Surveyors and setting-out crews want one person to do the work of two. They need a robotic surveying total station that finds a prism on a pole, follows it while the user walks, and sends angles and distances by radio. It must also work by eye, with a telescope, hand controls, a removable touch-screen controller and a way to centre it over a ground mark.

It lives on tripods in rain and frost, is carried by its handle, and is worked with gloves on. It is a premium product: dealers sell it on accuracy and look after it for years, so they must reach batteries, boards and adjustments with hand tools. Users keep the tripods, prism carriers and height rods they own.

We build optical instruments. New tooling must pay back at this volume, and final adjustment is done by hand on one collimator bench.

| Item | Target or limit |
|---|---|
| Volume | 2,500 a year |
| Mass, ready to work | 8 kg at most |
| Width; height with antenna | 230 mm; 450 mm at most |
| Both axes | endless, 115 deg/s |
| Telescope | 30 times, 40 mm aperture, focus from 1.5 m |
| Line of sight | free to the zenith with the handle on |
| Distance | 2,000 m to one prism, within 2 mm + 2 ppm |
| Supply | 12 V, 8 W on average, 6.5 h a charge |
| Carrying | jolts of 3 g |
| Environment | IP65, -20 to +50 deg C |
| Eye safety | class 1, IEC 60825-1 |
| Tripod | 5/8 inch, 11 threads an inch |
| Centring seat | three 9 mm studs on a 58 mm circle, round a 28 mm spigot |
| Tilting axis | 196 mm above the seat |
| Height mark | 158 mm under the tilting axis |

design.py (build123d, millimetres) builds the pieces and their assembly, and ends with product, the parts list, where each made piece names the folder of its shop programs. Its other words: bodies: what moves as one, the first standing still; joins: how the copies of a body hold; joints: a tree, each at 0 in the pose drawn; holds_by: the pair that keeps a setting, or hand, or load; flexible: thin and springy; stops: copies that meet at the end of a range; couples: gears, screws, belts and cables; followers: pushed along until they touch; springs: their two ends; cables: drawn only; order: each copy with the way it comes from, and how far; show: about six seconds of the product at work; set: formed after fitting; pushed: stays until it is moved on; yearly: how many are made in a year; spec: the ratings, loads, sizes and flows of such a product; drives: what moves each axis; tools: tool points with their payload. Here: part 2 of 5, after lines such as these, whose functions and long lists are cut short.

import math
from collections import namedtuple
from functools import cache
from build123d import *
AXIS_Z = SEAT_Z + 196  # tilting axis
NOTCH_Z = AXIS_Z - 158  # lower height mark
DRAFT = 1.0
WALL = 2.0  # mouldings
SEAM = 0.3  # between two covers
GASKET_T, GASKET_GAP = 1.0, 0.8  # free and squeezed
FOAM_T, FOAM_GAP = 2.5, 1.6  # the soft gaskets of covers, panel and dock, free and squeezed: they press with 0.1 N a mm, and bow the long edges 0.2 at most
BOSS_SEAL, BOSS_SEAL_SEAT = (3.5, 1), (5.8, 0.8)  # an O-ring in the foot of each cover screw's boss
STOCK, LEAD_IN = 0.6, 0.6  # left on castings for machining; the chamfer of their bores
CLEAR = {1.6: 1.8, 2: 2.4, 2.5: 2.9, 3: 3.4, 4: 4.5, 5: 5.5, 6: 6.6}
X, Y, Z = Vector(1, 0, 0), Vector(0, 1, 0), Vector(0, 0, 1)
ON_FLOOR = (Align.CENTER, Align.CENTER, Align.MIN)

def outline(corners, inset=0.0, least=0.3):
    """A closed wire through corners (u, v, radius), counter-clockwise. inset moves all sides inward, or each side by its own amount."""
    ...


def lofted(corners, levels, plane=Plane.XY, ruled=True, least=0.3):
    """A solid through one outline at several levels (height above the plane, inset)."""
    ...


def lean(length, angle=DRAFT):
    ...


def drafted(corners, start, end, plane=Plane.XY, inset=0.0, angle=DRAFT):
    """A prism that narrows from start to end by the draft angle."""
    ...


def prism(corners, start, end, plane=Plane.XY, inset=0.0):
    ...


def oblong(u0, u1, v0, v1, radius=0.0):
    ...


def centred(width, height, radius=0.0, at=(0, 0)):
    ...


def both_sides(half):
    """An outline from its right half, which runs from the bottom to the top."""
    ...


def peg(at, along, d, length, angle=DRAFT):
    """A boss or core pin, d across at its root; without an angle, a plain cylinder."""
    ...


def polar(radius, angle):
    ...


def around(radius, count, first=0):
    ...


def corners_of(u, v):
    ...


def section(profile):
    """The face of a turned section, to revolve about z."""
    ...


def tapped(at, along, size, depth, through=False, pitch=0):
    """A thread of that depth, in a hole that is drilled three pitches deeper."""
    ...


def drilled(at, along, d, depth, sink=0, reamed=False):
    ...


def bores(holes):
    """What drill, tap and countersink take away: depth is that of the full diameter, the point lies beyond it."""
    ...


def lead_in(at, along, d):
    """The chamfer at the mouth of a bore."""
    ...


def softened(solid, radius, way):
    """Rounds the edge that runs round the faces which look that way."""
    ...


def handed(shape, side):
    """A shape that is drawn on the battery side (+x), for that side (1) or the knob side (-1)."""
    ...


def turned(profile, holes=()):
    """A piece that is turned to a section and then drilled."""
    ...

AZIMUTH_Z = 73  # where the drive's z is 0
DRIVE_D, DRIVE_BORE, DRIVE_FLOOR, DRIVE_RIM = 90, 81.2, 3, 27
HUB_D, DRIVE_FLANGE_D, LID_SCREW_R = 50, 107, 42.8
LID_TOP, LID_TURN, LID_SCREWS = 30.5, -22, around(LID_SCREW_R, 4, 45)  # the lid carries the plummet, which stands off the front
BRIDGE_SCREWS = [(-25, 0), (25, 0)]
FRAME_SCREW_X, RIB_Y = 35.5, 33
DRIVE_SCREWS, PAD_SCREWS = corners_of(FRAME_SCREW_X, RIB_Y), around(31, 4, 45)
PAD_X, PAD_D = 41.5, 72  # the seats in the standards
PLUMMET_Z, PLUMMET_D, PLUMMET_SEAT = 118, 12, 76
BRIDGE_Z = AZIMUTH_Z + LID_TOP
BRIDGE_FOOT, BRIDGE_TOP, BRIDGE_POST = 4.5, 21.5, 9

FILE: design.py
BRIDGE = both_sides([(15, 6.5), (15, 0), (29.5, 0), (29.5, BRIDGE_FOOT), (20.5, BRIDGE_FOOT), (20.5, 10), (BRIDGE_POST, 10), (BRIDGE_POST, 17.5), (20, 17.5), (20, BRIDGE_TOP)])
BRIDGE_Y, BRIDGE_AXIS, TILT_SCREWS = (-16, 13.5), PLUMMET_Z - BRIDGE_Z, [(-14, 0), (14, 0)]
MIRROR_D, MIRROR_FLAT, MIRROR_SCREW_Y = 10, 4, 9  # a screw on the mirror's flat clocks it
BRIDGE_HOLES = [tapped((0, BRIDGE_Y[0], BRIDGE_AXIS), Y, PLUMMET_D, 9, pitch=0.75), drilled((0, BRIDGE_Y[1], BRIDGE_AXIS), -Y, MIRROR_D, 20.5, reamed=True), drilled((0, 0, 6.5), Z, 7, 6),
                tapped((BRIDGE_POST, MIRROR_SCREW_Y, BRIDGE_AXIS), -X, 3, 4.2, through=True), *(tapped((x, y, BRIDGE_TOP), -Z, 2.5, 4, through=True) for x, y in TILT_SCREWS),
                *(drilled((x, y, BRIDGE_FOOT), -Z, CLEAR[3], 5, sink=6.8) for x, y in BRIDGE_SCREWS)]
CELL_THREAD, CELL_PITCH = 10, 0.5  # both eyepieces focus on it
PLUMMET_END, PLUMMET_COLLAR, PLUMMET_LENS_Z = 90, PLUMMET_SEAT + GASKET_GAP, 57  # the lens is slid into focus, and cemented
PLUMMET_R, PLUMMET_GROOVE, RETICLE_SEAT = 7, (13, 83.5, 84.6), PLUMMET_END - 12
PLUMMET_TUBE = [(3.5, 9), (PLUMMET_D / 2, 9, 0.5), (PLUMMET_D / 2, PLUMMET_COLLAR), (7.75, PLUMMET_COLLAR), (7.75, PLUMMET_COLLAR + 1), (PLUMMET_R, PLUMMET_COLLAR + 1.75),
                (PLUMMET_R, PLUMMET_GROOVE[1]), *((PLUMMET_GROOVE[0] / 2, z) for z in PLUMMET_GROOVE[1:]), (PLUMMET_R, PLUMMET_GROOVE[2]), (PLUMMET_R, PLUMMET_END, 0.3),
                (CELL_THREAD / 2, PLUMMET_END), (CELL_THREAD / 2, PLUMMET_END - 8), (4.75, PLUMMET_END - 8), (4.75, RETICLE_SEAT), (3.5, RETICLE_SEAT)]
# Four screws shift the reticle's cell 0.5 each way, which is 37 on the ground at 1.5 m.
RETICLE_CELL_D, RETICLE_D, RETICLE_SCREW_Z, RETICLE_WAYS = 8.5, 6, RETICLE_SEAT + 2, [Vector(*way) for way in around(1, 4)]
RETICLE_CELL = [(2.5, 0), (RETICLE_CELL_D / 2, 0, 0.2), (RETICLE_CELL_D / 2, 3.5, 0.2), (RETICLE_D / 2 + 0.025, 3.5), (RETICLE_D / 2 + 0.025, 1.5), (2.5, 1.5)]
PLUMMET_HOLES = [tapped(way * PLUMMET_R + Z * RETICLE_SCREW_Z, -way, 2, 2.4, through=True) for way in RETICLE_WAYS]
OCULAR_D, OCULAR_CLEAR, OCULAR_Z = 8, 7.5, -4
CELL = [(OCULAR_CLEAR / 2, -6), (CELL_THREAD / 2, -6, 0.4), (CELL_THREAD / 2, 0), (4.5, 0), (4.5, 1.1), (6.5, 1.1), (6.5, 11, 0.4), (OCULAR_D / 2, 11, 0.2), (OCULAR_D / 2, OCULAR_Z), (OCULAR_CLEAR / 2, OCULAR_Z)]


def make_plummet_bridge():
    with BuildPart() as bridge:
        add(prism(BRIDGE, -BRIDGE_Y[0], -BRIDGE_Y[1], Plane.XZ))
        add(bores(BRIDGE_HOLES), mode=Mode.SUBTRACT)
    return bridge.part


def make_plummet_tube():
    return turned(PLUMMET_TUBE, PLUMMET_HOLES)


def make_reticle_cell():
    return turned(RETICLE_CELL)


def make_eyepiece_cell():
    return turned(CELL)


def make_plummet_mirror():
    """A glass rod from z = 0, with a flat; its far end is a mirror at 45 degrees, and faces -y."""
    with BuildPart() as rod:
        Cylinder(MIRROR_D / 2 - 0.025, BRIDGE_Y[1] + MIRROR_D / 2, align=ON_FLOOR)
        split(bisect_by=Plane((0, 0, BRIDGE_Y[1]), z_dir=(0, -1, 1)), keep=Keep.BOTTOM)
        split(bisect_by=Plane.YZ.offset(MIRROR_FLAT), keep=Keep.BOTTOM)
    return rod.part


def lens(d, edge, front, back=0.0):
    """A lens with its edge from z = 0; front and back: how far its two faces bulge."""
    with BuildPart() as glass:
        with BuildSketch(Plane.XZ):
            with BuildLine():
                Line((d / 2, 0), (d / 2, edge))
                Line((0, -back), (0, edge + front))
                TangentArc((0, edge + front), (d / 2, edge), tangent=(1, 0))
                TangentArc((0, -back), (d / 2, 0), tangent=(1, 0)) if back else Line((0, 0), (d / 2, 0))
            make_face()
        revolve(axis=Axis.Z)
    return glass.part


FOCUS_RING_Z, FOCUS_RING_H = 1.1, 12.4


def focus_ring(d):
    """The ribbed ring on an eyepiece cell."""
    with BuildPart() as grip:
        revolve(section([(0, 0), (d / 2, 0), (d / 2 - 0.3, FOCUS_RING_H - 3), (d / 2 - 1.2, FOCUS_RING_H, 0.5), (d / 2 - 3, FOCUS_RING_H), (2, FOCUS_RING_H - 1.2), (0, FOCUS_RING_H - 1.2)]), Axis.Z)
        add([peg((x, y, 0), Z, 1.5, FOCUS_RING_H, -DRAFT) for x, y in around(d / 2 + 0.1, 16)], mode=Mode.SUBTRACT)
        add(peg((0, 0, 0), Z, 13.4, 8.2 - FOCUS_RING_Z), mode=Mode.SUBTRACT)
        Cylinder(6.55, 11 - FOCUS_RING_Z, align=ON_FLOOR, mode=Mode.SUBTRACT)
        Cylinder(2, FOCUS_RING_H, align=ON_FLOOR, mode=Mode.SUBTRACT)
    return grip.part


def make_plummet_ring():
    return focus_ring(18)


def make_eyepiece_ring():
    return focus_ring(21.5)


TILT_FOOT, TILT_H, TILT_D, TILT_BOX = 2.5, 5.5, 23, (15, 35, -14)
# The sensor stands on three jack screws, and two screws between them draw it down. It is levelled before the frame goes on, until it reads the same in both faces.
# The gap allows 45 minutes each way, and an eighth of a turn is 5 minutes along the bridge; then the screws are lacquered. The bridge's top is bare under the jacks
TILT_GAP, TILT_JACKS = 0.5, [(-18, 0), (17, -10), (17, 10)]


def make_tilt_sensor():
    """Its liquid cell lies on the azimuth axis, where turning does not disturb it."""
    with BuildPart() as sensor:
        with BuildSketch():
            RectangleRounded(41, 25, 2)
            for spots, d in ((TILT_SCREWS, CLEAR[2.5]), (TILT_JACKS, 2)):
                with Locations(*spots):
                    Circle(d / 2, mode=Mode.SUBTRACT)
        extrude(amount=TILT_FOOT)
        add([peg((0, 0, 0), Z, TILT_D, TILT_H, 0), prism(oblong(-9, 9, 0, TILT_BOX[0] + 2), 0, TILT_H), prism(oblong(-TILT_D / 2, TILT_D / 2, *TILT_BOX[:2], 2), TILT_BOX[2], TILT_H)])
    return sensor.part


# ---------------------------------------------------------------- frame
FRAME_X, GAP_X = 66, 35  # half widths
FRAME_BOTTOM, FRAME_TOP = 69, 300
FRAME_CROWN = 2.4
GAP_FLOOR, GAP_RIDGE = 136, 137.3
GAP_FLARE_Y = {-1: 65, 1: 63.5}
STEP_Y, STEP_Z = -44, 277  # the step that the handle's foot stands in
FLANK = [(-60.5, FRAME_BOTTOM + 0.7, 14), (0, FRAME_BOTTOM), (61.5, FRAME_BOTTOM + 0.7, 3), (63, 175, 2000), (54, 294.5, 12), (27, 299.5, 120), (0, FRAME_TOP)]
FRONT_BOW = (-65, 165, 1500)
FRAME_SIDE = [*FLANK, (STEP_Y, 299.3, 1.5), (STEP_Y, STEP_Z, 1), (-58.7, STEP_Z - 0.3, 1), FRONT_BOW]
FRAME_SWELL = [0, 0, -FRAME_CROWN, -FRAME_CROWN, -1, -1, -1, 0, 0, -FRAME_CROWN, -FRAME_CROWN]
ROOM_X = GAP_X + 5  # inside of the standards
DECK_Z, TUNNEL_Y = 75.5, 57  # floor and walls of the room under the telescope
FRAME_ROOM = [(-TUNNEL_Y, DECK_Z, 8), (TUNNEL_Y + 1, DECK_Z, 3), (TUNNEL_Y + 2.4, 175, 1900), (50.7, 291.5, 8.5), (27, 296, 110), (STEP_Y + 6.3, 296.3, 0.8), (STEP_Y + 6.3, STEP_Z - 3.5, 4), (-54.8, STEP_Z - 3.5, 2),
              (-58.8, 200, 400), (-58.8, 142, 10), (-TUNNEL_Y, 134, 10)]
TUNNEL = [(-TUNNEL_Y, DECK_Z, 8), (TUNNEL_Y + 1, DECK_Z, 3), (TUNNEL_Y + 1, GAP_FLOOR - 3, 3), (0, GAP_RIDGE - 3.5, 50), (-TUNNEL_Y, GAP_FLOOR - 3, 3)]
DRIVE_FLANGE_Z, RIB_TOP, RIB_WIDTH = AZIMUTH_Z - 1.5, 89, 5.6
COVER_SCREWS = [(41, 280.5), (-45.5, 263), (14.5, 85.5), (-RIB_Y, 85.5)]  # the last lies under the guard
BOARD_X = 47  # bosses in the standards
BOARD_AT, BOARD_SCREWS = (0, 163), corners_of(42, 22)
RADIO_SCREWS = [(-22, 286), (22, 286)]
HANDLE_SCREW = (55, 293)
PANEL_FLOOR, DOCK_FLOOR = -59.2, 61.2  # the frame's faces under their foam gaskets
PANEL_LAND, PANEL_SIDE = PANEL_FLOOR - FOAM_GAP, oblong(-47, 47, 73.5, 133, 5)
PANEL_SCREWS = [(x, z) for z in (94, 126) for x in (-42, 42)]
DOCK_SCREWS = [(x, z) for z in (88, 122) for x in (-52, 52)]
DOCK_LAND, DOCK_SIDE = DOCK_FLOOR + FOAM_GAP, oblong(-64, 64, 71, 134, 3)
PANEL_SPIGOT, DOCK_SPIGOT = 3.8, 5.6  # they reach through the gaskets, so that the screws clamp solid material
FRONT_WINDOW, REAR_WINDOW = oblong(-36, 36, 79, 129, 4), oblong(-46, 46, 78, 129, 3)


def gap_outline(flare, wide, floor):
    """The gap between the standards; toward the faces it flares, and more so at its foot."""
    x = GAP_X + 0.6
    return both_sides([(x + wide, floor, 2), (x + wide, 159), (x + flare, 172), (x + flare, 320)])


def frame_gap(way):
    """The half of the gap that opens toward the front (-1) or the rear (1)."""
    straight = lofted(oblong(-GAP_X, GAP_X, GAP_RIDGE, 330, 2), [(0, 0), (-70 * way, [-2.2, -0.8, 0, -0.8])], Plane.XZ)
    tilt = Plane((0, way * GAP_FLARE_Y[way], 0), x_dir=X, z_dir=(0, -1, -0.035 * way))
    flare = Solid.make_loft([tilt * outline(gap_outline(-0.4, -0.4, GAP_FLOOR + 1.5)), tilt.offset(-way * 9) * outline(gap_outline(7, 20, GAP_FLOOR - 2.5))], True)
    return straight.fuse(flare)


@cache
def frame_room():
    """What the side core on +x takes out of the frame."""
    with BuildPart() as room:
        add(drafted(FRAME_ROOM, FRAME_X + 4, ROOM_X, Plane.YZ, angle=0.8))
        add(drafted(TUNNEL, FRAME_X + 4, 0, Plane.YZ, inset=0.15, angle=0.8))
        keep = [peg((ROOM_X - 1, 0, AXIS_Z), X, PAD_D + 1, PAD_X + STOCK - ROOM_X + 1, 5)]
        keep += [peg((ROOM_X - 1, BOARD_AT[0] + y, BOARD_AT[1] + z), X, 8, BOARD_X - ROOM_X + 1, 3) for y, z in BOARD_SCREWS]
        keep += [peg((ROOM_X - 1, y, z), X, 8, BOARD_X - ROOM_X + 1, 3) for y, z in RADIO_SCREWS]
        keep += [drafted(oblong(y - RIB_WIDTH / 2, y + RIB_WIDTH / 2, DECK_Z - 2, RIB_TOP, 2.5), FRAME_X, -1, Plane.YZ, angle=-0.6) for y in (-RIB_Y, COVER_SCREWS[2][0], RIB_Y)]
        (rear_y, rear_z), (front_y, front_z) = COVER_SCREWS[:2]
        keep += [drafted(oblong(rear_y - 3.3, 56, rear_z - 3.3, rear_z + 3.3, 3), FRAME_X, ROOM_X - 1, Plane.YZ, angle=-DRAFT)]
        keep += [drafted(oblong(-60, front_y + 3.3, front_z - 3.3, front_z + 3.3, 3), FRAME_X, ROOM_X - 1, Plane.YZ, angle=-DRAFT)]
        keep += [drafted(oblong(STEP_Y, STEP_Y + 14, HANDLE_SCREW[1] - 4.3, FRAME_TOP + 3, 3), HANDLE_SCREW[0] + 4.5, ROOM_X - 1, Plane.YZ, angle=-DRAFT)]
        add(keep, mode=Mode.SUBTRACT)
        add(peg((PAD_X + 2, 0, AXIS_Z), -X, HUB_D - 2 * STOCK, 12, 2))
    return room.part


def floor_core():
    with BuildPart() as core:
        add(peg((0, 0, FRAME_BOTTOM - 1), Z, DRIVE_FLANGE_D - STOCK, DRIVE_FLANGE_Z - STOCK - FRAME_BOTTOM + 1, 3))
        add(peg((0, 0, FRAME_BOTTOM), Z, DRIVE_D - STOCK, RIB_TOP + 3 - FRAME_BOTTOM))
    return core.part


def step_cores(side, more=0.0):
    """Core the handle screw's boss, and the rib beside it, from the front.."""
    x, z = HANDLE_SCREW
    cores = [peg((x, STEP_Y - 1, z), Y, 4.5 + 2 * more, 11.5 + more, 1.5), drafted(oblong(39, x - 5.5, z - 2, z + 3.3, 1.5), 1 - STEP_Y, -STEP_Y - 11 - more, Plane.XZ, -more, 2)]
    return [handed(core, side) for core in cores]

@cache
def frame_casting():
    with BuildPart() as frame:
        add(lofted(FRAME_SIDE, [(-FRAME_X, 0), (0, FRAME_SWELL), (FRAME_X, 0)], Plane.YZ, ruled=False))
        add([frame_gap(-1), frame_gap(1)], mode=Mode.SUBTRACT)
        add([frame_room(), handed(frame_room(), -1)], mode=Mode.SUBTRACT)
        add([floor_core(), *step_cores(-1), *step_cores(1)], mode=Mode.SUBTRACT)
        add(drafted(PANEL_SIDE, -PANEL_FLOOR, 70, Plane.XZ, -SEAM, -2), mode=Mode.SUBTRACT)
        add(drafted(DOCK_SIDE, -DOCK_FLOOR, -70, Plane.XZ, -SEAM, -2), mode=Mode.SUBTRACT)
        add([drafted(FRONT_WINDOW, 66, 50, Plane.XZ, angle=2), drafted(REAR_WINDOW, -66, -50, Plane.XZ, angle=2)], mode=Mode.SUBTRACT)
    return frame.part


def frame_side_holes(side):
    holes = [tapped((side * FRAME_X, y, z), -X * side, 3, 10) for y, z in COVER_SCREWS]
    holes += [tapped((side * PAD_X, y, AXIS_Z + z), -X * side, 3, 6.5, through=True) for y, z in PAD_SCREWS]
    holes += [tapped((side * BOARD_X, BOARD_AT[0] + y, BOARD_AT[1] + z), -X * side, 3, 7) for y, z in BOARD_SCREWS]
    return holes + [tapped((BOARD_X, y, z), -X, 3, 7) for y, z in RADIO_SCREWS if side > 0]


FRAME_FLOOR_HOLES = [tapped((x, y, DRIVE_FLANGE_Z), Z, 3, 8) for x, y in DRIVE_SCREWS]
FRAME_FACE_HOLES = [*(tapped((side * HANDLE_SCREW[0], STEP_Y, HANDLE_SCREW[1]), Y, 6, 8) for side in (-1, 1)),
                    *(drilled((x, PANEL_FLOOR, z), Y, 2.5, 5) for x, z in PANEL_SCREWS), *(tapped((x, DOCK_FLOOR, z), -Y, 3, 4.2, through=True) for x, z in DOCK_SCREWS)]


def make_frame():
    with BuildPart() as frame:
        add(frame_casting())
        add([peg((side * PAD_X, 0, AXIS_Z), X * side, PAD_D + 2, 2, 0) for side in (-1, 1)], mode=Mode.SUBTRACT)
        add(peg((-PAD_X, 0, AXIS_Z), X, HUB_D, 2 * PAD_X, 0), mode=Mode.SUBTRACT)
        add(peg((0, 0, DRIVE_FLANGE_Z), -Z, DRIVE_FLANGE_D + STOCK, 4, 0), mode=Mode.SUBTRACT)
        add(peg((0, 0, FRAME_BOTTOM), Z, DRIVE_D, RIB_TOP + 2 - FRAME_BOTTOM, 0), mode=Mode.SUBTRACT)
        add([lead_in((0, 0, DRIVE_FLANGE_Z), Z, DRIVE_D), *(lead_in((side * PAD_X, 0, AXIS_Z), -X * side, HUB_D) for side in (-1, 1))], mode=Mode.SUBTRACT)
        add(bores([*frame_side_holes(-1), *frame_side_holes(1), *FRAME_FLOOR_HOLES, *FRAME_FACE_HOLES]), mode=Mode.SUBTRACT)
    return frame.part


# ---------------------------------------------------------------- side covers, guards and trims (drawn on +x)
RIM_X, OUT_X = FRAME_X + GASKET_GAP, 96
LAND_X, LAND_LIP, LAND_IN, LAND_T = FRAME_X + FOAM_GAP, 1, 3.8, 1.8  # the sealing land lies behind a lip, and reaches this far in
SHELL_SIDE = [*((*c[:2], c[2] if len(c) > 2 else 300) for c in FLANK), (-57.4, 299.3, 4), FRONT_BOW]
SHELL_LEAN = [5.5, 5.5, 9, 9, 5, 5, 5, 8.4, 8.4]  # how far each side has drawn in at OUT_X
TUB_LEAN = [5.5, 5.5, 9, 9, 5, 5, 5, 1, 1, 8.4, 8.4]
CHEEK = [(40, 60), (76, 60), (88.4, 78, 15), (91.5, 160, 1800), (83.6, 357, 60), (74, 389), (40, 389)]  # the sides, seen from the front
TUB_DEPTH = WALL + 0.3  # the cover runs on under trim and guard
GUARD_SEAM_Z, TRIM_PROUD, CREASE = 288, 0.9, 2.7
COVER_FIELD = [(-31.7, 100.8, 7), (90, 100.8), (90, 320), (-28.9, 320), (-32.1, 190, 2000)]
TRIM_FIELD = [(-38.5, 93.7, 13), (90, 93.7), (90, 320), (-35.3, 320), (-36.9, 259, 5), (-44.8, 251, 5), (-45.3, 222, 5), (-38.7, 214, 5)]
SCREW_SEAT_X, SCREW_WELL = 82.5, 6.4
PAD_HEIGHT = 3.3
KNOB_PAD = [(-27, 105.3, 5), (33.5, 105.3, 3), (34.5, 204.5, 10), (52.3, 206.5, 3), (48.5, 268, 3), (-25.8, 268.3, 6)]
Knob = namedtuple("Knob", "y z d root end")
FOCUS_KNOB, ELEVATION_KNOB, AZIMUTH_KNOB = Knob(28.5, AXIS_Z, 27, 91.4, 101), Knob(3.3, 194.7, 37, 93, 104.5), Knob(3.3, 140.3, 37, 93, 104.5)
KNOBS = [FOCUS_KNOB, ELEVATION_KNOB, AZIMUTH_KNOB]
KNOB_BUSH_D, KNOB_SEAL, KNOB_SEAL_SEAT = 7, 1, (8.7, 1.1)  # an O-ring on each encoder's bush
KNOB_BOARD_X, KNOB_BOARD_AT = 79.6, (13, 185)
KNOB_BOARD_SCREWS = [(-15, 251), (-15, 118), (24, 118), (26, 168), (42, 216)]
TRIGGER = [(37.4, 140, 1.2), (43.6, 142, 1.2), (43.6, 164.7, 1.2), (37.4, 167, 1.2)]
BAY, BAY_FLOOR, DOOR_LAND = [(-24, 114, 3), (46, 114, 3), (46, 228, 10), (-24, 228, 3)], 65, 88  # one corner keys the battery
DOOR, DOOR_Y = oblong(-27, 49, 105.3, 231.5, 4), 11
DOOR_SEAL, DOOR_SEAL_W, DOOR_SEAL_T, DOOR_SEAL_X, DOOR_RIM = oblong(-27, 49, 111, 231.5, 4), 2.5, 3, DOOR_LAND - 0.7, DOOR_LAND + 1.4  # the rim squeezes the foam by 0.9
DOOR_RIBS, DOOR_RIB_X, DOOR_RIB_Z = (-30, -10, 10, 30), 86, (117, 224)  # they keep the door from bowing more than 0.3 on its seal, and hold the battery
TONGUE_X = DOOR_RIM + 1.8
HINGE_AT, HINGE_LENGTH, LEAF_T, DOOR_LEAF_X = (91.7, 103.4), 40, 0.6, DOOR_LAND + 2
# Each leaf of the hinge is heat-staked on a row of moulded studs; the heads of one row lie between those of the other
STAKE_D, STAKE_HOLE, STAKE_PROUD, STAKE_HEAD, STAKE_PITCH, STAKE_Z = 2, 2.2, 3, (4, 0.75), 8.5, 107.8
Stakes = namedtuple("Stakes", "x way count")
COVER_STAKES, DOOR_STAKES = Stakes(DOOR_LAND, X, 5), Stakes(DOOR_LEAF_X + LEAF_T, -X, 4)
LATCH_X, LATCH_BACK, LATCH_Z, LATCH_TRAVEL = 88, 85.7, 238.5, 3
CONTACT_Z, CONTACT_D, CONTACT_LENGTH, BATTERY_PINS = 122, 2, 7, [DOOR_Y + y for y in (-6, 0, 6)]  # plus, thermistor, minus
CONTACT_WINDOW = centred(24, 7, 1, (DOOR_Y, CONTACT_Z))
MAST_X, MAST_Y, MAST_Z, MAST_LEAN, MAST_ROOF = 92, 3, 292.5, 2.3, 3


def cheek(inset=0.0):
    return prism(CHEEK, -90, 90, Plane.XZ, inset)


@cache
def side_skin(inset=0.0, start=RIM_X):
    levels = [(x, [inset + v * (x - RIM_X) / (OUT_X - RIM_X) for v in SHELL_LEAN]) for x in (start, OUT_X)]
    skin = (lofted(SHELL_SIDE, levels, Plane.YZ, least=3) & cheek(inset)).solid()
    return softened(skin, CREASE, X) if inset < 1 else skin


@cache
def tub_skin(inset, start=RIM_X):
    levels = [(x, [inset + v * (x - RIM_X) / (OUT_X - RIM_X) for v in TUB_LEAN]) for x in (start, OUT_X)]
    return (lofted(FRAME_SIDE, levels, Plane.YZ, least=3) & cheek(inset)).solid()


def field(corners, inset, angle):
    return drafted(corners, RIM_X - 3, OUT_X, Plane.YZ, inset, angle)


def knob_pad(inset=0.0):
    return (lofted(KNOB_PAD, [(85, inset - 2.2), (95, inset + 2.2)], Plane.YZ) & cheek(inset - PAD_HEIGHT)).solid()


def mast(inset=0.0):
    """The swelling that carries the antenna."""
    top = MAST_Z - inset * MAST_ROOF / WALL
    plan = [(84, MAST_Y - 11), (101, MAST_Y - 7.5, 7), (101, MAST_Y + 7.5, 7), (84, MAST_Y + 11)]
    levels = [(246, [3.5 + inset, 12.4 + inset, 3.5 + inset, 0]), (272, [1 + inset, 3 + inset, 1 + inset, 0]), (MAST_Z + 3, [inset, inset, inset, 0])]
    return (lofted(plan, levels, ruled=False) & Plane((MAST_X, 0, top), z_dir=MAST_WAY).location * Solid.make_box(100, 100, 60, Plane((-50, -50, -60)))).solid()


MAST_WAY = Vector(math.sin(math.radians(MAST_LEAN)), 0, math.cos(math.radians(MAST_LEAN)))


def rebate(lip, top):
    """The room inside a lip that runs round the frame's rim."""
    return lofted(FRAME_SIDE, [(x, [lip + v * (x - RIM_X) / (OUT_X - RIM_X) for v in TUB_LEAN]) for x in (RIM_X - 1, top)], Plane.YZ, least=3)


@cache
def cover_room(wall=WALL):
    with BuildPart() as room:
        add(side_skin(wall, RIM_X - 2) & field(COVER_FIELD, wall, 0.6))
        add(tub_skin(TUB_DEPTH + wall - 0.1, RIM_X - 1.5))
        add(lofted(FRAME_SIDE, [(RIM_X - 3, LAND_IN + wall - WALL), (OUT_X, LAND_IN + wall - WALL + 0.6)], Plane.YZ, least=3), mode=Mode.INTERSECT)
    return room.part


@cache
def cover_shell():
    """What both side covers have: the tub with its sealing land and its four screw bosses."""
    with BuildPart() as cover:
        add(side_skin() & field(COVER_FIELD, 0.05, 0.6))
        add([tub_skin(TUB_DEPTH), rebate(LAND_LIP + 0.15, LAND_X + LAND_T)])
        add([cover_room(), rebate(LAND_LIP, LAND_X)], mode=Mode.SUBTRACT)
        own, upper, lower, hidden = COVER_SCREWS
        for (y, z), seat, well, top in ((own, SCREW_SEAT_X, SCREW_WELL, 85.5), (upper, SCREW_SEAT_X - 1.7, 10, 84), (lower, SCREW_SEAT_X - 1.7, 10, 85.6), (hidden, SCREW_SEAT_X, SCREW_WELL, 85.6)):
            add([peg((top, y, z), -X, well + 3, top - seat + 1.7), peg((seat - 1, y, z), -X, 8.2, seat - 1 - FRAME_X)])
            add([peg((seat, y, z), X, well, 10, -DRAFT), peg((seat + 1, y, z), -X, CLEAR[3], 20, -0.6), peg((FRAME_X, y, z), X, *BOSS_SEAL_SEAT)], mode=Mode.SUBTRACT)
    return cover.part


def make_knob_cover():
    with BuildPart() as cover:
        add(cover_shell())
        add(knob_pad() - cheek(1))
        add(knob_pad(WALL + 0.2), mode=Mode.SUBTRACT)
        for knob in KNOBS:
            add(peg((knob.root - 0.8, knob.y, knob.z), -X, knob.d + 4.5, 2, 10))
            add([peg((knob.root - 0.8, knob.y, knob.z), X, knob.d + 1.6, 5, -5), peg((86, knob.y, knob.z), X, KNOB_BUSH_D + 0.2, 10, 0)], mode=Mode.SUBTRACT)
            add(peg((knob.root - 0.8, knob.y, knob.z), -X, *KNOB_SEAL_SEAT), mode=Mode.SUBTRACT)
        for y, z in KNOB_BOARD_SCREWS:
            add(peg((96, y, z), -X, 6, 96 - KNOB_BOARD_X) & cheek(1 - PAD_HEIGHT))
            add(peg((KNOB_BOARD_X, y, z), X, 2.3, 9, 0.5), mode=Mode.SUBTRACT)
        add(prism(TRIGGER, 86, 93, Plane.YZ, -0.3), mode=Mode.SUBTRACT)
        ticks = [centred(4.8, 0.8, 0, (y, AXIS_Z)) for y in (-3.6, 3.6)] + [centred(0.8, 4.8, 0, (0, AXIS_Z + z)) for z in (-3.6, 3.6)]
        add([prism(tick, 91.1, 93, Plane.YZ) for tick in ticks], mode=Mode.SUBTRACT)
        mirror(about=Plane.YZ, mode=Mode.REPLACE)
    return cover.part


def bay(inset=0.0):
    return drafted(BAY, OUT_X, BAY_FLOOR + inset, Plane.YZ, inset - 0.6)


LATCH_TOP, LATCH_PEG, LATCH_SPRING_H = 242, 4.2, 0.6
LATCH_LAND = oblong(DOOR_Y - 8.25, DOOR_Y + 8.25, 228, LATCH_TOP + LATCH_TRAVEL + 0.3, 1.5)
LATCH_PAD = oblong(DOOR_Y - 8, DOOR_Y + 8, 229, 250.6, 1.5)
DOOR_RECESS = oblong(-27.4, 49.4, 103.3, 231.9, 3)


def stakes(row, d=STAKE_D, length=LEAF_T + STAKE_PROUD, start=0.0, angle=0.5):
    """A row of studs as moulded; with other sizes, their holes or heads."""
    return [peg(Vector(row.x, DOOR_Y + STAKE_PITCH * (k - (row.count - 1) / 2), STAKE_Z) + row.way * start, row.way, d, length, angle) for k in range(row.count)]


def staked(blank, row):
    """The studs' ends are melted down into heads on the leaf."""
    with BuildPart() as piece:
        add(blank)
        add(stakes(row, STAKE_HOLE, start=LEAF_T), mode=Mode.SUBTRACT)
        add(stakes(row, *STAKE_HEAD, LEAF_T, 0))
    return piece.part


@cache
def battery_cover_moulding():
    with BuildPart() as cover:
        add(cover_shell())
        add(mast() - cheek(1))
        add(mast(WALL), mode=Mode.SUBTRACT)
        add([drafted(DOOR_RECESS, DOOR_LAND + 0.3, DOOR_LAND - WALL, Plane.YZ, -1.5), drafted(LATCH_LAND, DOOR_LAND - 0.3, LATCH_BACK, Plane.YZ, -1.5)])
        add(drafted(LATCH_PAD, LATCH_X + 1, LATCH_BACK, Plane.YZ) & cheek(0.6).fuse(mast(0.8)))
        add(drafted(BAY, DOOR_LAND - 1, BAY_FLOOR - WALL, Plane.YZ, -WALL - 0.5))
        add([bay(), prism(DOOR_RECESS, DOOR_LAND, OUT_X, Plane.YZ), prism(DOOR_SEAL, DOOR_SEAL_X, DOOR_LAND, Plane.YZ, -0.15), prism(LATCH_LAND, LATCH_X, OUT_X, Plane.YZ)], mode=Mode.SUBTRACT)
        add([prism(CONTACT_WINDOW, 60, 66, Plane.YZ), prism(centred(LATCH_PEG + 0.5, LATCH_PEG + LATCH_TRAVEL, 2.1, (DOOR_Y, LATCH_Z + LATCH_TRAVEL / 2)), 84, 90, Plane.YZ)], mode=Mode.SUBTRACT)
        add(stakes(COVER_STAKES))
    return cover.part


MAST_HOLE = drilled((MAST_X, MAST_Y, MAST_Z), -MAST_WAY, 6.5, MAST_ROOF + 0.3)  # SMA bulkhead socket


def battery_cover_blank():
    with BuildPart() as cover:
        add(battery_cover_moulding())
        add(bores([MAST_HOLE]), mode=Mode.SUBTRACT)
    return cover.part


def make_battery_cover():
    return staked(battery_cover_blank(), COVER_STAKES)


def under_seam():
    return drafted(oblong(-100, 100, 0, GUARD_SEAM_Z), RIM_X - 3, OUT_X, Plane.YZ, angle=0.6)


@cache
def guard():
    with BuildPart() as edge:
        add(side_skin() & under_seam())
        add([side_skin(TUB_DEPTH - 0.1, RIM_X - 2), rebate(LAND_LIP, LAND_X + LAND_T + 0.2), field(TRIM_FIELD, 0, -0.6)], mode=Mode.SUBTRACT)
        for (y, z), top in zip(COVER_SCREWS[1:3], (86.2, 87.4)):
            add(peg((top, y, z), -X, 9.5, top - SCREW_SEAT_X + 1.7))
            add([peg((SCREW_SEAT_X, y, z), X, SCREW_WELL, 10, -DRAFT), peg((78, y, z), X, CLEAR[3], 6, 0)], mode=Mode.SUBTRACT)
        add(drafted(centred(23, 1.6, 0.5, (0, NOTCH_Z + 0.8)), 86.8, 89.2, Plane.YZ, angle=5))
        add(prism(centred(20, 2.2, 0.5, (-1, NOTCH_Z + 3)), 87.7, 92, Plane.YZ), mode=Mode.SUBTRACT)
    return edge.part


@cache
def trim():
    with BuildPart() as band:
        add(side_skin(-TRIM_PROUD) & under_seam())
        add(field(TRIM_FIELD, 0.05, 0.6), mode=Mode.INTERSECT)
        add([side_skin(TUB_DEPTH - 0.05, RIM_X - 2), rebate(LAND_LIP, LAND_X + LAND_T + 0.2), field(COVER_FIELD, -0.05, -0.6)], mode=Mode.SUBTRACT)
    return band.part


def make_left_guard():
    return handed(guard(), -1)


def make_right_guard():
    return guard()


def make_left_trim():
    return handed(trim(), -1)


def make_right_trim():
    return trim()


def flat_gasket(rim, window, screws=(), hole=0, thickness=FOAM_T):
    with BuildPart() as gasket:
        with BuildSketch():
            add(Face(rim))
            add(Face(window), mode=Mode.SUBTRACT)
            for spot in screws:
                with Locations(spot):
                    Circle(hole / 2, mode=Mode.SUBTRACT)
        extrude(amount=thickness)
    return gasket.part


def make_cover_gasket():
    return flat_gasket(outline(FRAME_SIDE, LAND_LIP + 0.3, 3), outline(FRAME_SIDE, LAND_IN + 0.6, 3))


def make_panel_gasket():
    return flat_gasket(outline(PANEL_SIDE), outline(FRONT_WINDOW), PANEL_SCREWS, PANEL_SPIGOT + 0.2)


def make_dock_gasket():
    return flat_gasket(outline(DOCK_SIDE, 0.2), outline(REAR_WINDOW), DOCK_SCREWS, DOCK_SPIGOT + 0.4)


def make_door_seal():
    return flat_gasket(outline(DOOR_SEAL), outline(DOOR_SEAL, DOOR_SEAL_W), thickness=DOOR_SEAL_T)


CUP_ROOM, CUP_DEPTH, CUP_WALL = centred(11.6, 16.4, 1), 3.8, 1.5


def cup(room, depth, wall):
    with BuildPart() as shell:
        add(drafted(room, 0, depth + wall, inset=-wall))
        add(drafted(room, 0, depth), mode=Mode.SUBTRACT)
    return shell.part


def make_blind_cup():
    """Shuts the water out behind the latch's slot and behind each catch and hook window of the dock.."""
    return cup(CUP_ROOM, CUP_DEPTH, CUP_WALL)


SHAFT_D, SHAFT_FLAT, SHAFT_X = 6, 1.5, (92.8, 99)  # the D shaft of a 12 mm encoder, which is sealed in its bush


def ribbed_knob(knob, ribs):
    """Along z from its root."""
    height, r, hub = knob.end - knob.root, knob.d / 2, SHAFT_X[0] + 0.4 - knob.root
    bead = [(r - 5.2, height - 0.5), (r - 5.5, height - 0.1), (r - 6.1, height - 0.1), (r - 6.4, height - 0.5)]
    with BuildPart() as wheel:
        revolve(section([(0, 0), (r, 0), (r - 0.7, height, 0.8), (r - 3.5, height), (r - 4, height - 0.5), *bead, (3.6, height - 0.5), (3, height), (1.8, height), (1.5, height - 0.4), (0, height - 0.4)]), Axis.Z)
        add([Solid.make_cone(0.42, 0.62, height + 1, Plane((*polar(r, a), 0), z_dir=(*polar(-0.7, a), height))) for a in (360 * k / ribs for k in range(ribs))], mode=Mode.SUBTRACT)
        add([peg((x, y, height + 0.15), (-x, -y, 0), 1, 3.9, 0) for x, y in around(r, ribs)], mode=Mode.SUBTRACT)
        add(peg((0, 0, 0), Z, knob.d - 4.6, height - 2.4, 3), mode=Mode.SUBTRACT)
        add(peg((0, 0, height - 2), -Z, 10, height - 2 - hub))
        with BuildSketch():
            Circle(SHAFT_D / 2 - 0.045)
            split(bisect_by=Plane.YZ.offset(SHAFT_FLAT - 0.045), keep=Keep.BOTTOM)
        extrude(amount=min(SHAFT_X[1] + 0.2 - knob.root, height - 2.4), mode=Mode.SUBTRACT)
        add(peg((-0.7, 0, 0), Z, 4.2, height - 2.4), mode=Mode.SUBTRACT)
    return wheel.part


def make_focus_knob():
    return ribbed_knob(FOCUS_KNOB, 40)


def make_aiming_knob():
    return ribbed_knob(AZIMUTH_KNOB, 54)


def make_encoder_body():
    """Stands on the knob board."""
    with BuildPart() as encoder:
        Box(12, 12, 6.5, align=ON_FLOOR)
        Cylinder(KNOB_BUSH_D / 2, SHAFT_X[0] - KNOB_BOARD_X - 0.3, align=ON_FLOOR)
        with Locations((0, 0, 2)):
            Cylinder(SHAFT_D / 2 + 0.03, 20, align=ON_FLOOR, mode=Mode.SUBTRACT)
    return encoder.part


def make_encoder_shaft():
    with BuildPart() as shaft:
        with Locations((0, 0, 2)):
            Cylinder(SHAFT_D / 2, SHAFT_X[1] - KNOB_BOARD_X - 2, align=ON_FLOOR)
        with Locations((SHAFT_FLAT + 2, 0, SHAFT_X[0] - KNOB_BOARD_X)):
            Box(4, 8, 10, align=ON_FLOOR, mode=Mode.SUBTRACT)
    return shaft.part


SWITCH_H, KEY_PLAY, KEY_WEB, TRIGGER_AT = 2.5, 0.25, 0.7, (40.5, 153.5)  # 4.2 x 3.2 x 2.5 tactile switches
SKIRT_WALL, SKIRT_LIP = 1.5, 0.8  # the board presses on a lip under the keys' skirts, squeezes them by a tenth, and seals them against the cover
TRIGGER_SKIRT, TRIGGER_WEB_X = centred(13, 34, 2.5, TRIGGER_AT), 88.2


def skirt_lip(skirt, foot, plane):
    return prism(skirt, foot - SKIRT_LIP, foot, plane, 0.6) - prism(skirt, foot - SKIRT_LIP, foot, plane, SKIRT_WALL)


def make_trigger_key():
    with BuildPart() as key:
        add(drafted(TRIGGER, TRIGGER_WEB_X - 0.3, 91.6, Plane.YZ))
        fillet(key.edges().group_by(Axis.X)[-1], 0.8)
        add(prism(TRIGGER_SKIRT, KNOB_BOARD_X, TRIGGER_WEB_X, Plane.YZ))
        add(drafted(TRIGGER_SKIRT, KNOB_BOARD_X, TRIGGER_WEB_X - KEY_WEB, Plane.YZ, SKIRT_WALL), mode=Mode.SUBTRACT)
        add(skirt_lip(TRIGGER_SKIRT, KNOB_BOARD_X, Plane.YZ))
        add(peg((TRIGGER_WEB_X, *TRIGGER_AT), -X, 3.5, TRIGGER_WEB_X - KNOB_BOARD_X - SWITCH_H - KEY_PLAY))
        mirror(about=Plane.YZ, mode=Mode.REPLACE)
    return key.part


def door_body(inset=0.0):
    return (drafted(DOOR, DOOR_RIM - inset, OUT_X, Plane.YZ, inset, 8) & cheek(inset - PAD_HEIGHT)).solid()


def battery_door_moulding():
    with BuildPart() as door:
        add(door_body())
        add(door_body(WALL), mode=Mode.SUBTRACT)
        add(prism(oblong(DOOR_Y - 7, DOOR_Y + 7, 230, 234.3, 1), DOOR_RIM, TONGUE_X, Plane.YZ))
        add(prism(centred(HINGE_LENGTH + 1, 10, 0, (DOOR_Y, 105)), DOOR_LAND - 1, DOOR_STAKES.x, Plane.YZ), mode=Mode.SUBTRACT)
        ribs = [*(oblong(DOOR_Y + y - 0.8, DOOR_Y + y + 0.8, *DOOR_RIB_Z, 0.5) for y in DOOR_RIBS), *(centred(2 * DOOR_RIBS[-1], 1.6, 0.5, (DOOR_Y, z)) for z in (120, 170, 221))]
        add([drafted(rib, 93.4, DOOR_RIB_X, Plane.YZ, angle=0.7) & cheek(1 - PAD_HEIGHT) for rib in ribs])
        add(prism(oblong(DOOR_Y - 21.5, DOOR_Y + 21.5, 106.5, 112), DOOR_STAKES.x, 92, Plane.YZ))
        add(drafted(oblong(DOOR[0][0] + 1, DOOR[1][0] - 1, 111.3, 113.2), 92, DOOR_RIM, Plane.YZ))
        add(stakes(DOOR_STAKES))
    return door.part


def make_battery_door():
    return staked(battery_door_moulding(), DOOR_STAKES)


def make_door_latch():
    with BuildPart() as latch:
        add(drafted(oblong(DOOR_Y - 8, DOOR_Y + 8, 232, LATCH_TOP, 1.5), LATCH_X, 95.5, Plane.YZ, angle=2))
        fillet(latch.edges().group_by(Axis.X)[-1], 1)
        add(prism(oblong(-50, 50, 220, 234.6), LATCH_X - 1, TONGUE_X + 0.05, Plane.YZ), mode=Mode.SUBTRACT)
        add(prism([(TONGUE_X, 231), (TONGUE_X + 0.9, 231), (TONGUE_X, 232.8)], -50, 50, Plane.XZ), mode=Mode.SUBTRACT)  # lead-in
        add(peg((LATCH_X, DOOR_Y, LATCH_Z), -X, LATCH_PEG, LATCH_X - LATCH_BACK + LATCH_SPRING_H, 0))
        add(peg((85, DOOR_Y, LATCH_Z), X, 1.7, 8.5, 0), mode=Mode.SUBTRACT)
        add([drafted(centred(2.6, 4.6, 0.8, (DOOR_Y + y, LATCH_Z - 0.3)), LATCH_X, 93.5, Plane.YZ) for y in (-5, 5)], mode=Mode.SUBTRACT)
    return latch.part


LATCH_FLOOR = 0.7
LATCH_WASHER = [(1.2, -LATCH_FLOOR), (5.5, -LATCH_FLOOR), (5.5, LATCH_SPRING_H - 0.1), (4.2, LATCH_SPRING_H - 0.1), (4.2, 0), (1.2, 0)]


def make_latch_washer():
    """Its rim stands round the spring washer and meets the cover when the latch has lifted 0.1.."""
    return turned(LATCH_WASHER)


def hinge_leaf(x, knuckles, row):
    """One leaf of the door's stainless hinge."""
    with BuildPart() as leaf:
        add(prism(oblong(DOOR_Y - HINGE_LENGTH / 2, DOOR_Y + HINGE_LENGTH / 2, 105.6, 110.8), x, x + LEAF_T, Plane.YZ))
        for k in knuckles:
            y = DOOR_Y - HINGE_LENGTH / 2 + 8 * k + 0.05
            add([peg((HINGE_AT[0], y, HINGE_AT[1]), Y, 3, 7.9, 0), prism([(x, 104), (HINGE_AT[0], 103), (HINGE_AT[0], 104.4), (x + LEAF_T, 104.9), (x + LEAF_T, 106), (x, 106)], -y, -y - 7.9, Plane.XZ)])
        add(stakes(row, STAKE_HOLE, LEAF_T, angle=0), mode=Mode.SUBTRACT)
    return leaf.part


PACK_FACE, STRAP_W, STRAP_T, STRAP_Z, STRAP_OUT = DOOR_RIB_X - 0.1, 16, 0.6, (174, 218), 4.3  # it lies between the door's ribs, and opens to a loop of 28 for a gloved finger


def make_battery_strap():
    """A webbing loop to pull the pack out by; its ends are anchored in the pack's case."""
    loop = oblong(PACK_FACE + 0.1, PACK_FACE + STRAP_OUT, *STRAP_Z, 2)
    across = (-DOOR_Y - STRAP_W / 2, -DOOR_Y + STRAP_W / 2, Plane.XZ)
    with BuildPart() as strap:
        add([prism(loop, *across), prism(oblong(PACK_FACE - 3, PACK_FACE + 2, STRAP_Z[1] - 2 * STRAP_T, STRAP_Z[1]), *across)])
        add(prism(loop, *across, STRAP_T), mode=Mode.SUBTRACT)
    return strap.part


def make_battery():
    with BuildPart() as pack:
        add(prism(BAY, BAY_FLOOR, PACK_FACE, Plane.YZ, 0.3))
        add(make_battery_strap(), mode=Mode.SUBTRACT)
    return pack.part


def make_battery_contacts():
    with BuildPart() as block:
        add([prism(CONTACT_WINDOW, BAY_FLOOR - WALL, BAY_FLOOR, Plane.YZ, 0.1), prism(CONTACT_WINDOW, BAY_FLOOR - WALL - 4, BAY_FLOOR - WALL, Plane.YZ, -2.5)])
        add([peg((BAY_FLOOR, y, CONTACT_Z), -X, CONTACT_D - 0.06, CONTACT_LENGTH, 0) for y in BATTERY_PINS], mode=Mode.SUBTRACT)
    return block.part


def make_antenna():
    """2.4 GHz rubber whip with an SMA plug; z is 0 on the cover."""
    knuckle = [(5.2, 2), (5.2, 5), (6.3, 6), (6.6, 14), (5.7, 14.3), (5.7, 15), (6.3, 15.4), (6.3, 34), (5.6, 34.4), (5.6, 35), (6.1, 35.4)]
    grooves = [c for z in (63, 66, 69) for c in ((5.9, z), (5.4, z + 0.4), (5.9, z + 0.8))]
    with BuildPart() as whip:
        revolve(section([(3.175, 2), *knuckle, (6.1, 58), *grooves, (5.7, 73), (3.3, 111), (2.6, 113), (1.2, 114), (0, 114.2), (0, 9), (3.175, 9)]), Axis.Z)
    return whip.part


def make_antenna_socket():
    """SMA bulkhead socket, 1/4-36, put through from inside."""
    return turned([(0, -11), (2, -11), (2, -MAST_ROOF - 2), (4, -MAST_ROOF - 2), (4, -MAST_ROOF), (3.175, -MAST_ROOF), (3.175, 8.5, 0.4), (0, 8.5)])


# ---------------------------------------------------------------- handle (drawn on +x)
GRIP_Y, GRIP_Z, GRIP_UNDER, GRIP_TOP = 38, 365, 351.5, 379.2
HANDLE_BACK = [(-22.5, 311, 12), (20, GRIP_UNDER, 16)]
HANDLE_FRONT = [(13, 380, 26), (-56.3, 318, 22)]
HANDLE_SIDE = [(-58.5, 280, 3), (-23, 280, 3), *HANDLE_BACK, (54, GRIP_UNDER, 3), (54, 378.7, 9), *HANDLE_FRONT]
HANDLE_LEAN = [0, 9, 2, 2, 7, 5.5, 8, 8.4]
HANDLE_PLAN = [(30, -80), (98, -80), (79.5, 47, 27), (50, 53.3), (30, 53.3)]
HANDLE_BAND = [(-35.6, GUARD_SEAM_Z + 0.1), (-29.5, GUARD_SEAM_Z + 0.1), (-29, 306.5, 10), (19.5, 353.2, 16), (70, 353.2), (70, 359.2), (17.3, 359.2, 22), (-35.2, 309, 15)]
LEG_X, LEG_OUT, LEG_WEB, CAP_SEAM_Z = 54.5, FRAME_X + 0.5, 61, 348.5
LEG_FRONT = [(GAP_X + 0.7, 270), (80, 270), (80, 390), (LEG_WEB, 390), (LEG_WEB, CAP_SEAM_Z), (LEG_X, CAP_SEAM_Z - 0.2), (LEG_X, 317, 3), (GAP_X + 0.7, 302, 1)]
LEG_SIDE = [(-58.7, STEP_Z + 0.6), (STEP_Y, STEP_Z + 0.6, 1), (STEP_Y, 300.7), (-22.7, 301.1), *HANDLE_BACK, (GRIP_Y - SEAM, GRIP_UNDER), (GRIP_Y - SEAM, 354.5), (46, 354.5, 3), (46, 376, 6), (GRIP_Y - SEAM, 376.4), (GRIP_Y - SEAM, GRIP_TOP), *HANDLE_FRONT]
LEG_POCKET = [(-53.7, 300, 1.5), (-47, 300, 1.5), (-46.6, 303.2, 1.2), (-25.8, 303.2, 2), (-25.5, 312.3, 12), (9.5, 345.5, 2), (-20.8, 345.5, 4), (-53.3, 316.5, 19)]
FOOT_POCKET = [(39, 280.6, 1.5), (63.3, 280.6, 1.5), (63.3, 286.6, 1.5), (48.6, 286.6, 1.5), (48.6, 297.4, 1.5), (39, 297.4, 1.5)]
HANDLE_HEAD_Y, HANDLE_HEAD_D = -53.5, 12
GUARD_SCREW, CAP_SCREW, CAP_SEAT_X, GUARD_SEAT_X = (-27.3, 325), (3.4, 357), 57.3, 80
BAR_D, TAIL_X, GRIP_X, GRIP_SEAT_Y = 16, 50.8, 44, 27
GRIP = [(22.5, GRIP_UNDER + 0.3, 11), (GRIP_Y, GRIP_UNDER), (54, GRIP_UNDER + 0.3, 4), (54, GRIP_TOP - 0.3, 7), (GRIP_Y, GRIP_TOP), (22.5, GRIP_TOP - 0.3, 11)]


@cache
def handle_skin(inset=0.0, start=TAIL_X):
    levels = [(start, inset - lean(RIM_X - start, 0.7)), (RIM_X, inset), (OUT_X, [inset + v for v in HANDLE_LEAN])]
    skin = (lofted(HANDLE_SIDE, levels, Plane.YZ, least=3) & cheek(inset)).solid()
    return ((skin if inset > 1 else softened(skin, CREASE, X)) & prism(HANDLE_PLAN, 270, 400, inset=inset)).solid()


def leg_room():
    """What the handle guard leaves free for the leg."""
    return prism([(30, -100), (RIM_X, -100), (RIM_X, GRIP_Y - 0.2), (30, GRIP_Y + 0.4)], 270, 400)

@cache
def handle_guard():
    with BuildPart() as shell:
        add(handle_skin())
        add([handle_skin(WALL + 0.2, TAIL_X - 1), leg_room()], mode=Mode.SUBTRACT)
        add(field([(-100, 250), (100, 250), (100, FRAME_TOP + 0.2), (-30.3, FRAME_TOP - 0.3), (-30.6, GUARD_SEAM_Z + 0.1), (-100, GUARD_SEAM_Z + 0.1)], 0, -0.6), mode=Mode.SUBTRACT)
        add([peg((83.6, *GUARD_SCREW), -X, 9.5, 83.6 - GUARD_SEAT_X + 1.7), peg((GUARD_SEAT_X - 1, *GUARD_SCREW), -X, 7, GUARD_SEAT_X - 1 - LEG_OUT)])
        add([peg((GUARD_SEAT_X, *GUARD_SCREW), X, SCREW_WELL, 10, -DRAFT), peg((GUARD_SEAT_X + 1, *GUARD_SCREW), -X, CLEAR[3], 20, -0.6)], mode=Mode.SUBTRACT)
    return shell.part


@cache
def handle_trim():
    with BuildPart() as band:
        add(handle_skin(-1.15, TAIL_X + 0.2) & drafted(HANDLE_BAND, TAIL_X - 1, OUT_X, Plane.YZ, -0.3, 0.6))
        add([handle_skin(-0.03, TAIL_X - 1), prism(oblong(-100, 27, 250, 400), 40, 79, Plane.YZ)], mode=Mode.SUBTRACT)
    return band.part


@cache
def leg_casting():
    with BuildPart() as leg:
        swell = [-0.35, 0, -0.35, *[-0.4] * 9, -0.8, -1.8]
        add(lofted(LEG_SIDE, [(GAP_X, swell), (LEG_OUT, 0)], Plane.YZ) & prism(LEG_FRONT, -70, 70, Plane.XZ))
        pocket = drafted(LEG_POCKET, LEG_OUT + 1, GAP_X, Plane.YZ, angle=2) & prism([(41, 290), (80, 290), (80, 360), (LEG_X + 3, 360), (LEG_X + 3, 315.5), (41, 302.5)], -70, 70, Plane.XZ)
        add([pocket - peg((LEG_X, *GUARD_SCREW), X, 7.6, 15, 2), drafted(oblong(-53.2, -47.5, 289.5, 302, 1.5), LEG_OUT + 1, LEG_WEB, Plane.YZ, angle=3)], mode=Mode.SUBTRACT)
        add(drafted(FOOT_POCKET, -STEP_Y - 1, 54.5, Plane.XZ, angle=3), mode=Mode.SUBTRACT)
        add([peg((HANDLE_SCREW[0], HANDLE_HEAD_Y, HANDLE_SCREW[1]), -Y, HANDLE_HEAD_D - 0.6, 8, -3), peg((HANDLE_SCREW[0], HANDLE_HEAD_Y - 1, HANDLE_SCREW[1]), Y, CLEAR[6] - 0.2, 12, -2)], mode=Mode.SUBTRACT)
    return leg.part


def leg_holes(side):
    return [tapped((side * LEG_OUT, *GUARD_SCREW), -X * side, 3, 7.5), tapped((side * LEG_OUT, *CAP_SCREW), -X * side, 2.5, LEG_OUT - LEG_WEB, through=True), drilled((side * LEG_OUT, GRIP_Y, GRIP_Z), -X * side, CLEAR[5], 6)]


def leg(side):
    with BuildPart() as part:
        add(handed(leg_casting(), side))
        add(bores(leg_holes(side)), mode=Mode.SUBTRACT)
    return part.part


CAP_SIDE = [(-21.5, CAP_SEAM_Z + SEAM, 0.8), (17.2, CAP_SEAM_Z + SEAM, 3), (21, GRIP_UNDER, 6), (GRIP_Y + 5, GRIP_UNDER), (GRIP_Y + 5, GRIP_TOP), HANDLE_FRONT[0]]
CAP_NECK = [(22.5, GRIP_UNDER + 0.5, 10), (GRIP_Y + 5, GRIP_UNDER + 0.5), (GRIP_Y + 5, GRIP_TOP - 0.4), (22.5, GRIP_TOP - 0.4, 10)]


def cap_body(inset=0.0):
    neck = lofted(CAP_NECK, [(GRIP_X + SEAM + inset, inset + 0.3), (51, [inset + 0.15, 0, inset + 0.15, inset - 1.2]), (LEG_X + inset + 0.6, [inset + 0.05, 0, inset + 0.05, inset - 6])], Plane.YZ, ruled=False)
    return drafted(CAP_SIDE, LEG_WEB + inset, LEG_X + inset, Plane.YZ, inset - 0.1).fuse(neck)


@cache
def handle_cap():
    with BuildPart() as cap:
        add(cap_body())
        add(cap_body(1.8), mode=Mode.SUBTRACT)
        add(prism([(30, GRIP_Y - 0.8), (70, GRIP_Y - 0.1), (70, 80), (30, 80)], 300, 400), mode=Mode.SUBTRACT)
        add(peg((40, GRIP_Y, GRIP_Z), X, BAR_D + 0.4, 8, 0), mode=Mode.SUBTRACT)
        add(peg((LEG_X + 1, *CAP_SCREW), X, 8, LEG_WEB - LEG_X - 1))
        add([peg((CAP_SEAT_X, *CAP_SCREW), -X, 5, 5, -DRAFT), peg((LEG_X, *CAP_SCREW), X, CLEAR[2.5], 8, 0)], mode=Mode.SUBTRACT)
    return cap.part


def make_left_leg():
    return leg(-1)


def make_right_leg():
    return leg(1)


def make_left_handle_guard():
    return handed(handle_guard(), -1)


def make_right_handle_guard():
    return handle_guard()


def make_left_handle_trim():
    return handed(handle_trim(), -1)


def make_right_handle_trim():
    return handle_trim()


def make_left_handle_cap():
    return handed(handle_cap(), -1)


def make_right_handle_cap():
    return handle_cap()


BAR_HOLES = [*(tapped((side * LEG_WEB, 0, 0), -X * side, 5, 13) for side in (-1, 1)), drilled((0, -BAR_D / 2, 0), Y, CLEAR[3], BAR_D + 0.5)]


def make_handle_bar():
    with BuildPart() as bar:
        Cylinder(BAR_D / 2, 2 * LEG_WEB, rotation=(0, 90, 0))
        add(bores(BAR_HOLES), mode=Mode.SUBTRACT)
    return bar.part


def grip_body(way, inset=0.0):
    """The front (-1) or rear (1) half of the grip."""
    half = (GRIP_X if way < 0 else TAIL_X - SEAM) - inset
    start = GRIP_Y - way * inset / 4
    return (prism(GRIP, -60, 60, Plane.YZ, inset) & drafted(centred(2 * half, 100, 0, (0, GRIP_Z)), -start, -GRIP_Y - way * 20, Plane.XZ)).solid()


def grip_shell(way):
    with BuildPart() as shell:
        add(grip_body(way))
        add(grip_body(way, WALL + 0.2), mode=Mode.SUBTRACT)
        add(peg((0, GRIP_Y + way * 14.5, GRIP_Z), -Y * way, 9.5 if way < 0 else 6.5, 9))
        add(peg((-60, GRIP_Y, GRIP_Z), X, BAR_D, 120, 0), mode=Mode.SUBTRACT)
        if way < 0:
            add([peg((0, GRIP_SEAT_Y, GRIP_Z), -Y, SCREW_WELL, 8, -3), peg((0, GRIP_SEAT_Y - 1, GRIP_Z), Y, CLEAR[3], 8, 0)], mode=Mode.SUBTRACT)
        else:
            add(peg((0, GRIP_Y + 5, GRIP_Z), Y, 2.3, 9.7, 0.5), mode=Mode.SUBTRACT)
    return shell.part


def make_front_grip():
    return grip_shell(-1)


def make_rear_grip():
    return grip_shell(1)


# ---------------------------------------------------------------- front panel
PANEL_TILT = 5
PANEL_FACE = Plane((0, -71, 73.5), x_dir=X, z_dir=(0, *polar(-1, -PANEL_TILT)))
SCREEN, SCREEN_Y = oblong(-2.5, 29.5, 101.5, 123, 1), -64.6
KEYS, KEY_SIZE = [(x, 88.3) for x in (1.5, 13.8, 26.1)], (9.8, 7, 1.5)
DISPLAY_BOARD_Y, DISPLAY_BOARD_AT = -60.3, (10, 104.5)
DISPLAY_SCREWS = [(-10.5, 97), (-10.5, 123.5), (31.5, 96.3)]
PLUMMET_WAY = Vector(*polar(1, LID_TURN - 90), 0)
PLUMMET_AT = PLUMMET_WAY * PLUMMET_SEAT + Z * PLUMMET_Z


def behind(plane):
    return plane.location * Solid.make_box(400, 400, 60, Plane((-200, -200, -60)))


def panel_body(inset=0.0):
    body = (drafted(PANEL_SIDE, -PANEL_LAND - inset, 75, Plane.XZ, inset, 6) & behind(PANEL_FACE.offset(-inset))).solid()
    return body if inset else body.fillet(1.5, body.faces().sort_by(Axis.Y)[0].edges())


def plummet_boss(inset=0.0):
    cone = peg((PLUMMET_AT.X, -63.5 - 1.8 * (not inset), PLUMMET_Z), -Y, 25.5 - 2 * inset, 14, 3)
    return (cone & behind(Plane(PLUMMET_AT - PLUMMET_WAY * inset, z_dir=PLUMMET_WAY))).solid()


@cache
def front_panel_moulding():
    with BuildPart() as panel:
        add(panel_body())
        add(panel_body(WALL), mode=Mode.SUBTRACT)
        add(plummet_boss() - behind(PANEL_FACE.offset(-1.5)))
        add(plummet_boss(WALL), mode=Mode.SUBTRACT)
        add(lofted(SCREEN, [(-SCREEN_Y - 1.2, -3), (67.6, -7)], Plane.XZ) & behind(PANEL_FACE.offset(-1)))
        add([lofted(SCREEN, [(-SCREEN_Y, 0), (70, [-3.4, -9, -7, -8])], Plane.XZ), prism(SCREEN, 60, 66, Plane.XZ, 0.02)], mode=Mode.SUBTRACT)
        add([prism(centred(*KEY_SIZE, key), 64, 73, Plane.XZ, -0.25) for key in KEYS], mode=Mode.SUBTRACT)
        add([peg((x, PANEL_LAND, z), Y, PANEL_SPIGOT, FOAM_GAP) for x, z in PANEL_SCREWS])
        for spots, seat, spigot in ((PANEL_SCREWS, PANEL_LAND, FOAM_GAP), (DISPLAY_SCREWS, DISPLAY_BOARD_Y, 0)):
            add([peg((x, seat, z), -Y, 4.6, 12, -DRAFT) & behind(PANEL_FACE.offset(-1)) for x, z in spots])
            add([peg((x, seat + spigot, z), -Y, 1.8, 5.4 + spigot, 0.6) for x, z in spots], mode=Mode.SUBTRACT)
    return panel.part


PLUMMET_HOLE = drilled(PLUMMET_AT, -PLUMMET_WAY, PLUMMET_D + 0.5, WALL + 0.3)


def make_front_panel():
    with BuildPart() as panel:
        add(front_panel_moulding())
        add(bores([PLUMMET_HOLE]), mode=Mode.SUBTRACT)
    return panel.part


def make_display():
    with BuildPart() as display:
        add(prism(SCREEN, -DISPLAY_BOARD_Y, -SCREEN_Y - 1.2, Plane.XZ, -2))
    return display.part


KEYPAD_SKIRT = oblong(KEYS[0][0] - 8.2, KEYS[-1][0] + 8.2, KEYS[0][1] - 6.7, KEYS[0][1] + 5.5, 2.5)


def keypad_room(more=0.0):
    return drafted(KEYPAD_SKIRT, -DISPLAY_BOARD_Y, 70, Plane.XZ, SKIRT_WALL - more) & behind(PANEL_FACE.offset(more - WALL - KEY_WEB))


def make_keypad():
    with BuildPart() as pad:
        add([drafted(centred(*KEY_SIZE, key), 66, 71.6, Plane.XZ) for key in KEYS])
        fillet(pad.edges().group_by(Axis.Y)[0], 0.7)
        add((prism(KEYPAD_SKIRT, -DISPLAY_BOARD_Y, 70, Plane.XZ) & behind(PANEL_FACE.offset(-WALL))) - keypad_room())
        add(skirt_lip(KEYPAD_SKIRT, -DISPLAY_BOARD_Y, Plane.XZ))
        add([peg((x, -66.5, z), Y, 3.5, 66.5 + DISPLAY_BOARD_Y - SWITCH_H - KEY_PLAY) for x, z in KEYS])
    return pad.part


# ---------------------------------------------------------------- dock and controller
DOCK_TILT, DOCK_WALL = 23, 2.2
DOCK_WAY = Vector(0, *polar(1, DOCK_TILT))
DOCK_FACE = Plane((0, 67.5, 133), x_dir=-X, z_dir=DOCK_WAY)  # its y runs up the slope
DOCK_STEP, DOCK_DROP, DOCK_END = -24.5, 3, -58
DOCK_PROFILE = [(50, 60), (66, 60), *((*tuple(DOCK_FACE.from_local_coords((0, up, out)))[1:], r) for up, out, r in ((DOCK_END, -DOCK_DROP, 2), (DOCK_STEP, -DOCK_DROP, 0.8), (DOCK_STEP, 0, 0.8), (8, 0, 0))), (50, 140)]
DOCK_SEAT_Y = DOCK_LAND + 1.7
# A rib from boss to boss reaches into the frame's window, and keeps the thin top edge down on its gasket
DOCK_RIB, DOCK_RIB_Z, DOCK_RIB_T = both_sides([(36, DOCK_LAND - 7, 2), (45, DOCK_LAND + 0.3), (DOCK_SCREWS[1][0], DOCK_LAND + 0.3), (DOCK_SCREWS[1][0], 72)]), 126.4, 1.2
CONTROLLER_FACE = DOCK_FACE.shift_origin(DOCK_FACE.from_local_coords((0, -52.5, 0)))  # the controller's back; x runs to the user's right
CATCH_X, CATCH_Y, CATCH_W, CATCH_T, CATCH_BARB = 30, 8, 14, 1.5, 0.75
CATCH_ROOT, CATCH_BACK = 7, CATCH_X - CATCH_T - 1.3  # the arm hangs from a bridge inside the controller, and has room to spring back
CATCH_SWING, CATCH_ROOM, CATCH_ROOM_H, CATCH_CUP_X = 0.8, centred(6.6, 15.4, 0.4), 6.8, 28.6
# The controller is hung in by two hooks and swung down until the catches snap. A push on its lower edge then pulls on the hooks: 200 N there is 20 MPa in them
HOOK_X, HOOK_W, HOOK_Y, HOOK_TOE, HOOK_T, HOOK_LIFT, HOOK_SWING = 14, 12, (36.5, 39.3), 42.5, 2.5, 3.5, 13
HOOK_UNDER, HOOK_WINDOW, HOOK_PIVOT = -DOCK_WALL - 0.1, (HOOK_Y[0] - HOOK_LIFT - 0.5, HOOK_Y[1]), 40.5
# Spring pins on the controller meet flat pads on the dock, which leave them 1.5 each way: supply, sense, two for USB, and ground at the far end
CONTACTS, CONTACTS_Y, DOCK_PINS, PAD_HEAD = (32, 8, 1), 8, (-12, -6, 0, 6, 12), (4, 1)
CONTACT_PAD = [(0, 0), (PAD_HEAD[0] / 2, 0), (PAD_HEAD[0] / 2, PAD_HEAD[1]), (CONTACT_D / 2, PAD_HEAD[1]), (CONTACT_D / 2, CONTACT_LENGTH, 0.2), (0, CONTACT_LENGTH)]
# The controller's two ribs stand on two lugs of the dock. The lugs' tops are nearly level, so they push it up into its hooks as it swings down, and it cannot slide down the slope
RIB_X, RIB_END, LUG_Y, LUG_W, LUG_H, LUG_RAMP = 42, 19, 2, 8, 2.6, DOCK_TILT + 2


def dock_lug(side):
    """In the controller's coordinates."""
    corners = [(LUG_Y - 4.5, -DOCK_DROP - 1), (LUG_Y + lean(1, LUG_RAMP), -DOCK_DROP - 1), (LUG_Y - lean(LUG_H, LUG_RAMP), LUG_H - DOCK_DROP, 0.5), (LUG_Y - 4.5, LUG_H - DOCK_DROP, 0.5)]
    return prism(corners, side * RIB_X - LUG_W / 2, side * RIB_X + LUG_W / 2, Plane.YZ)
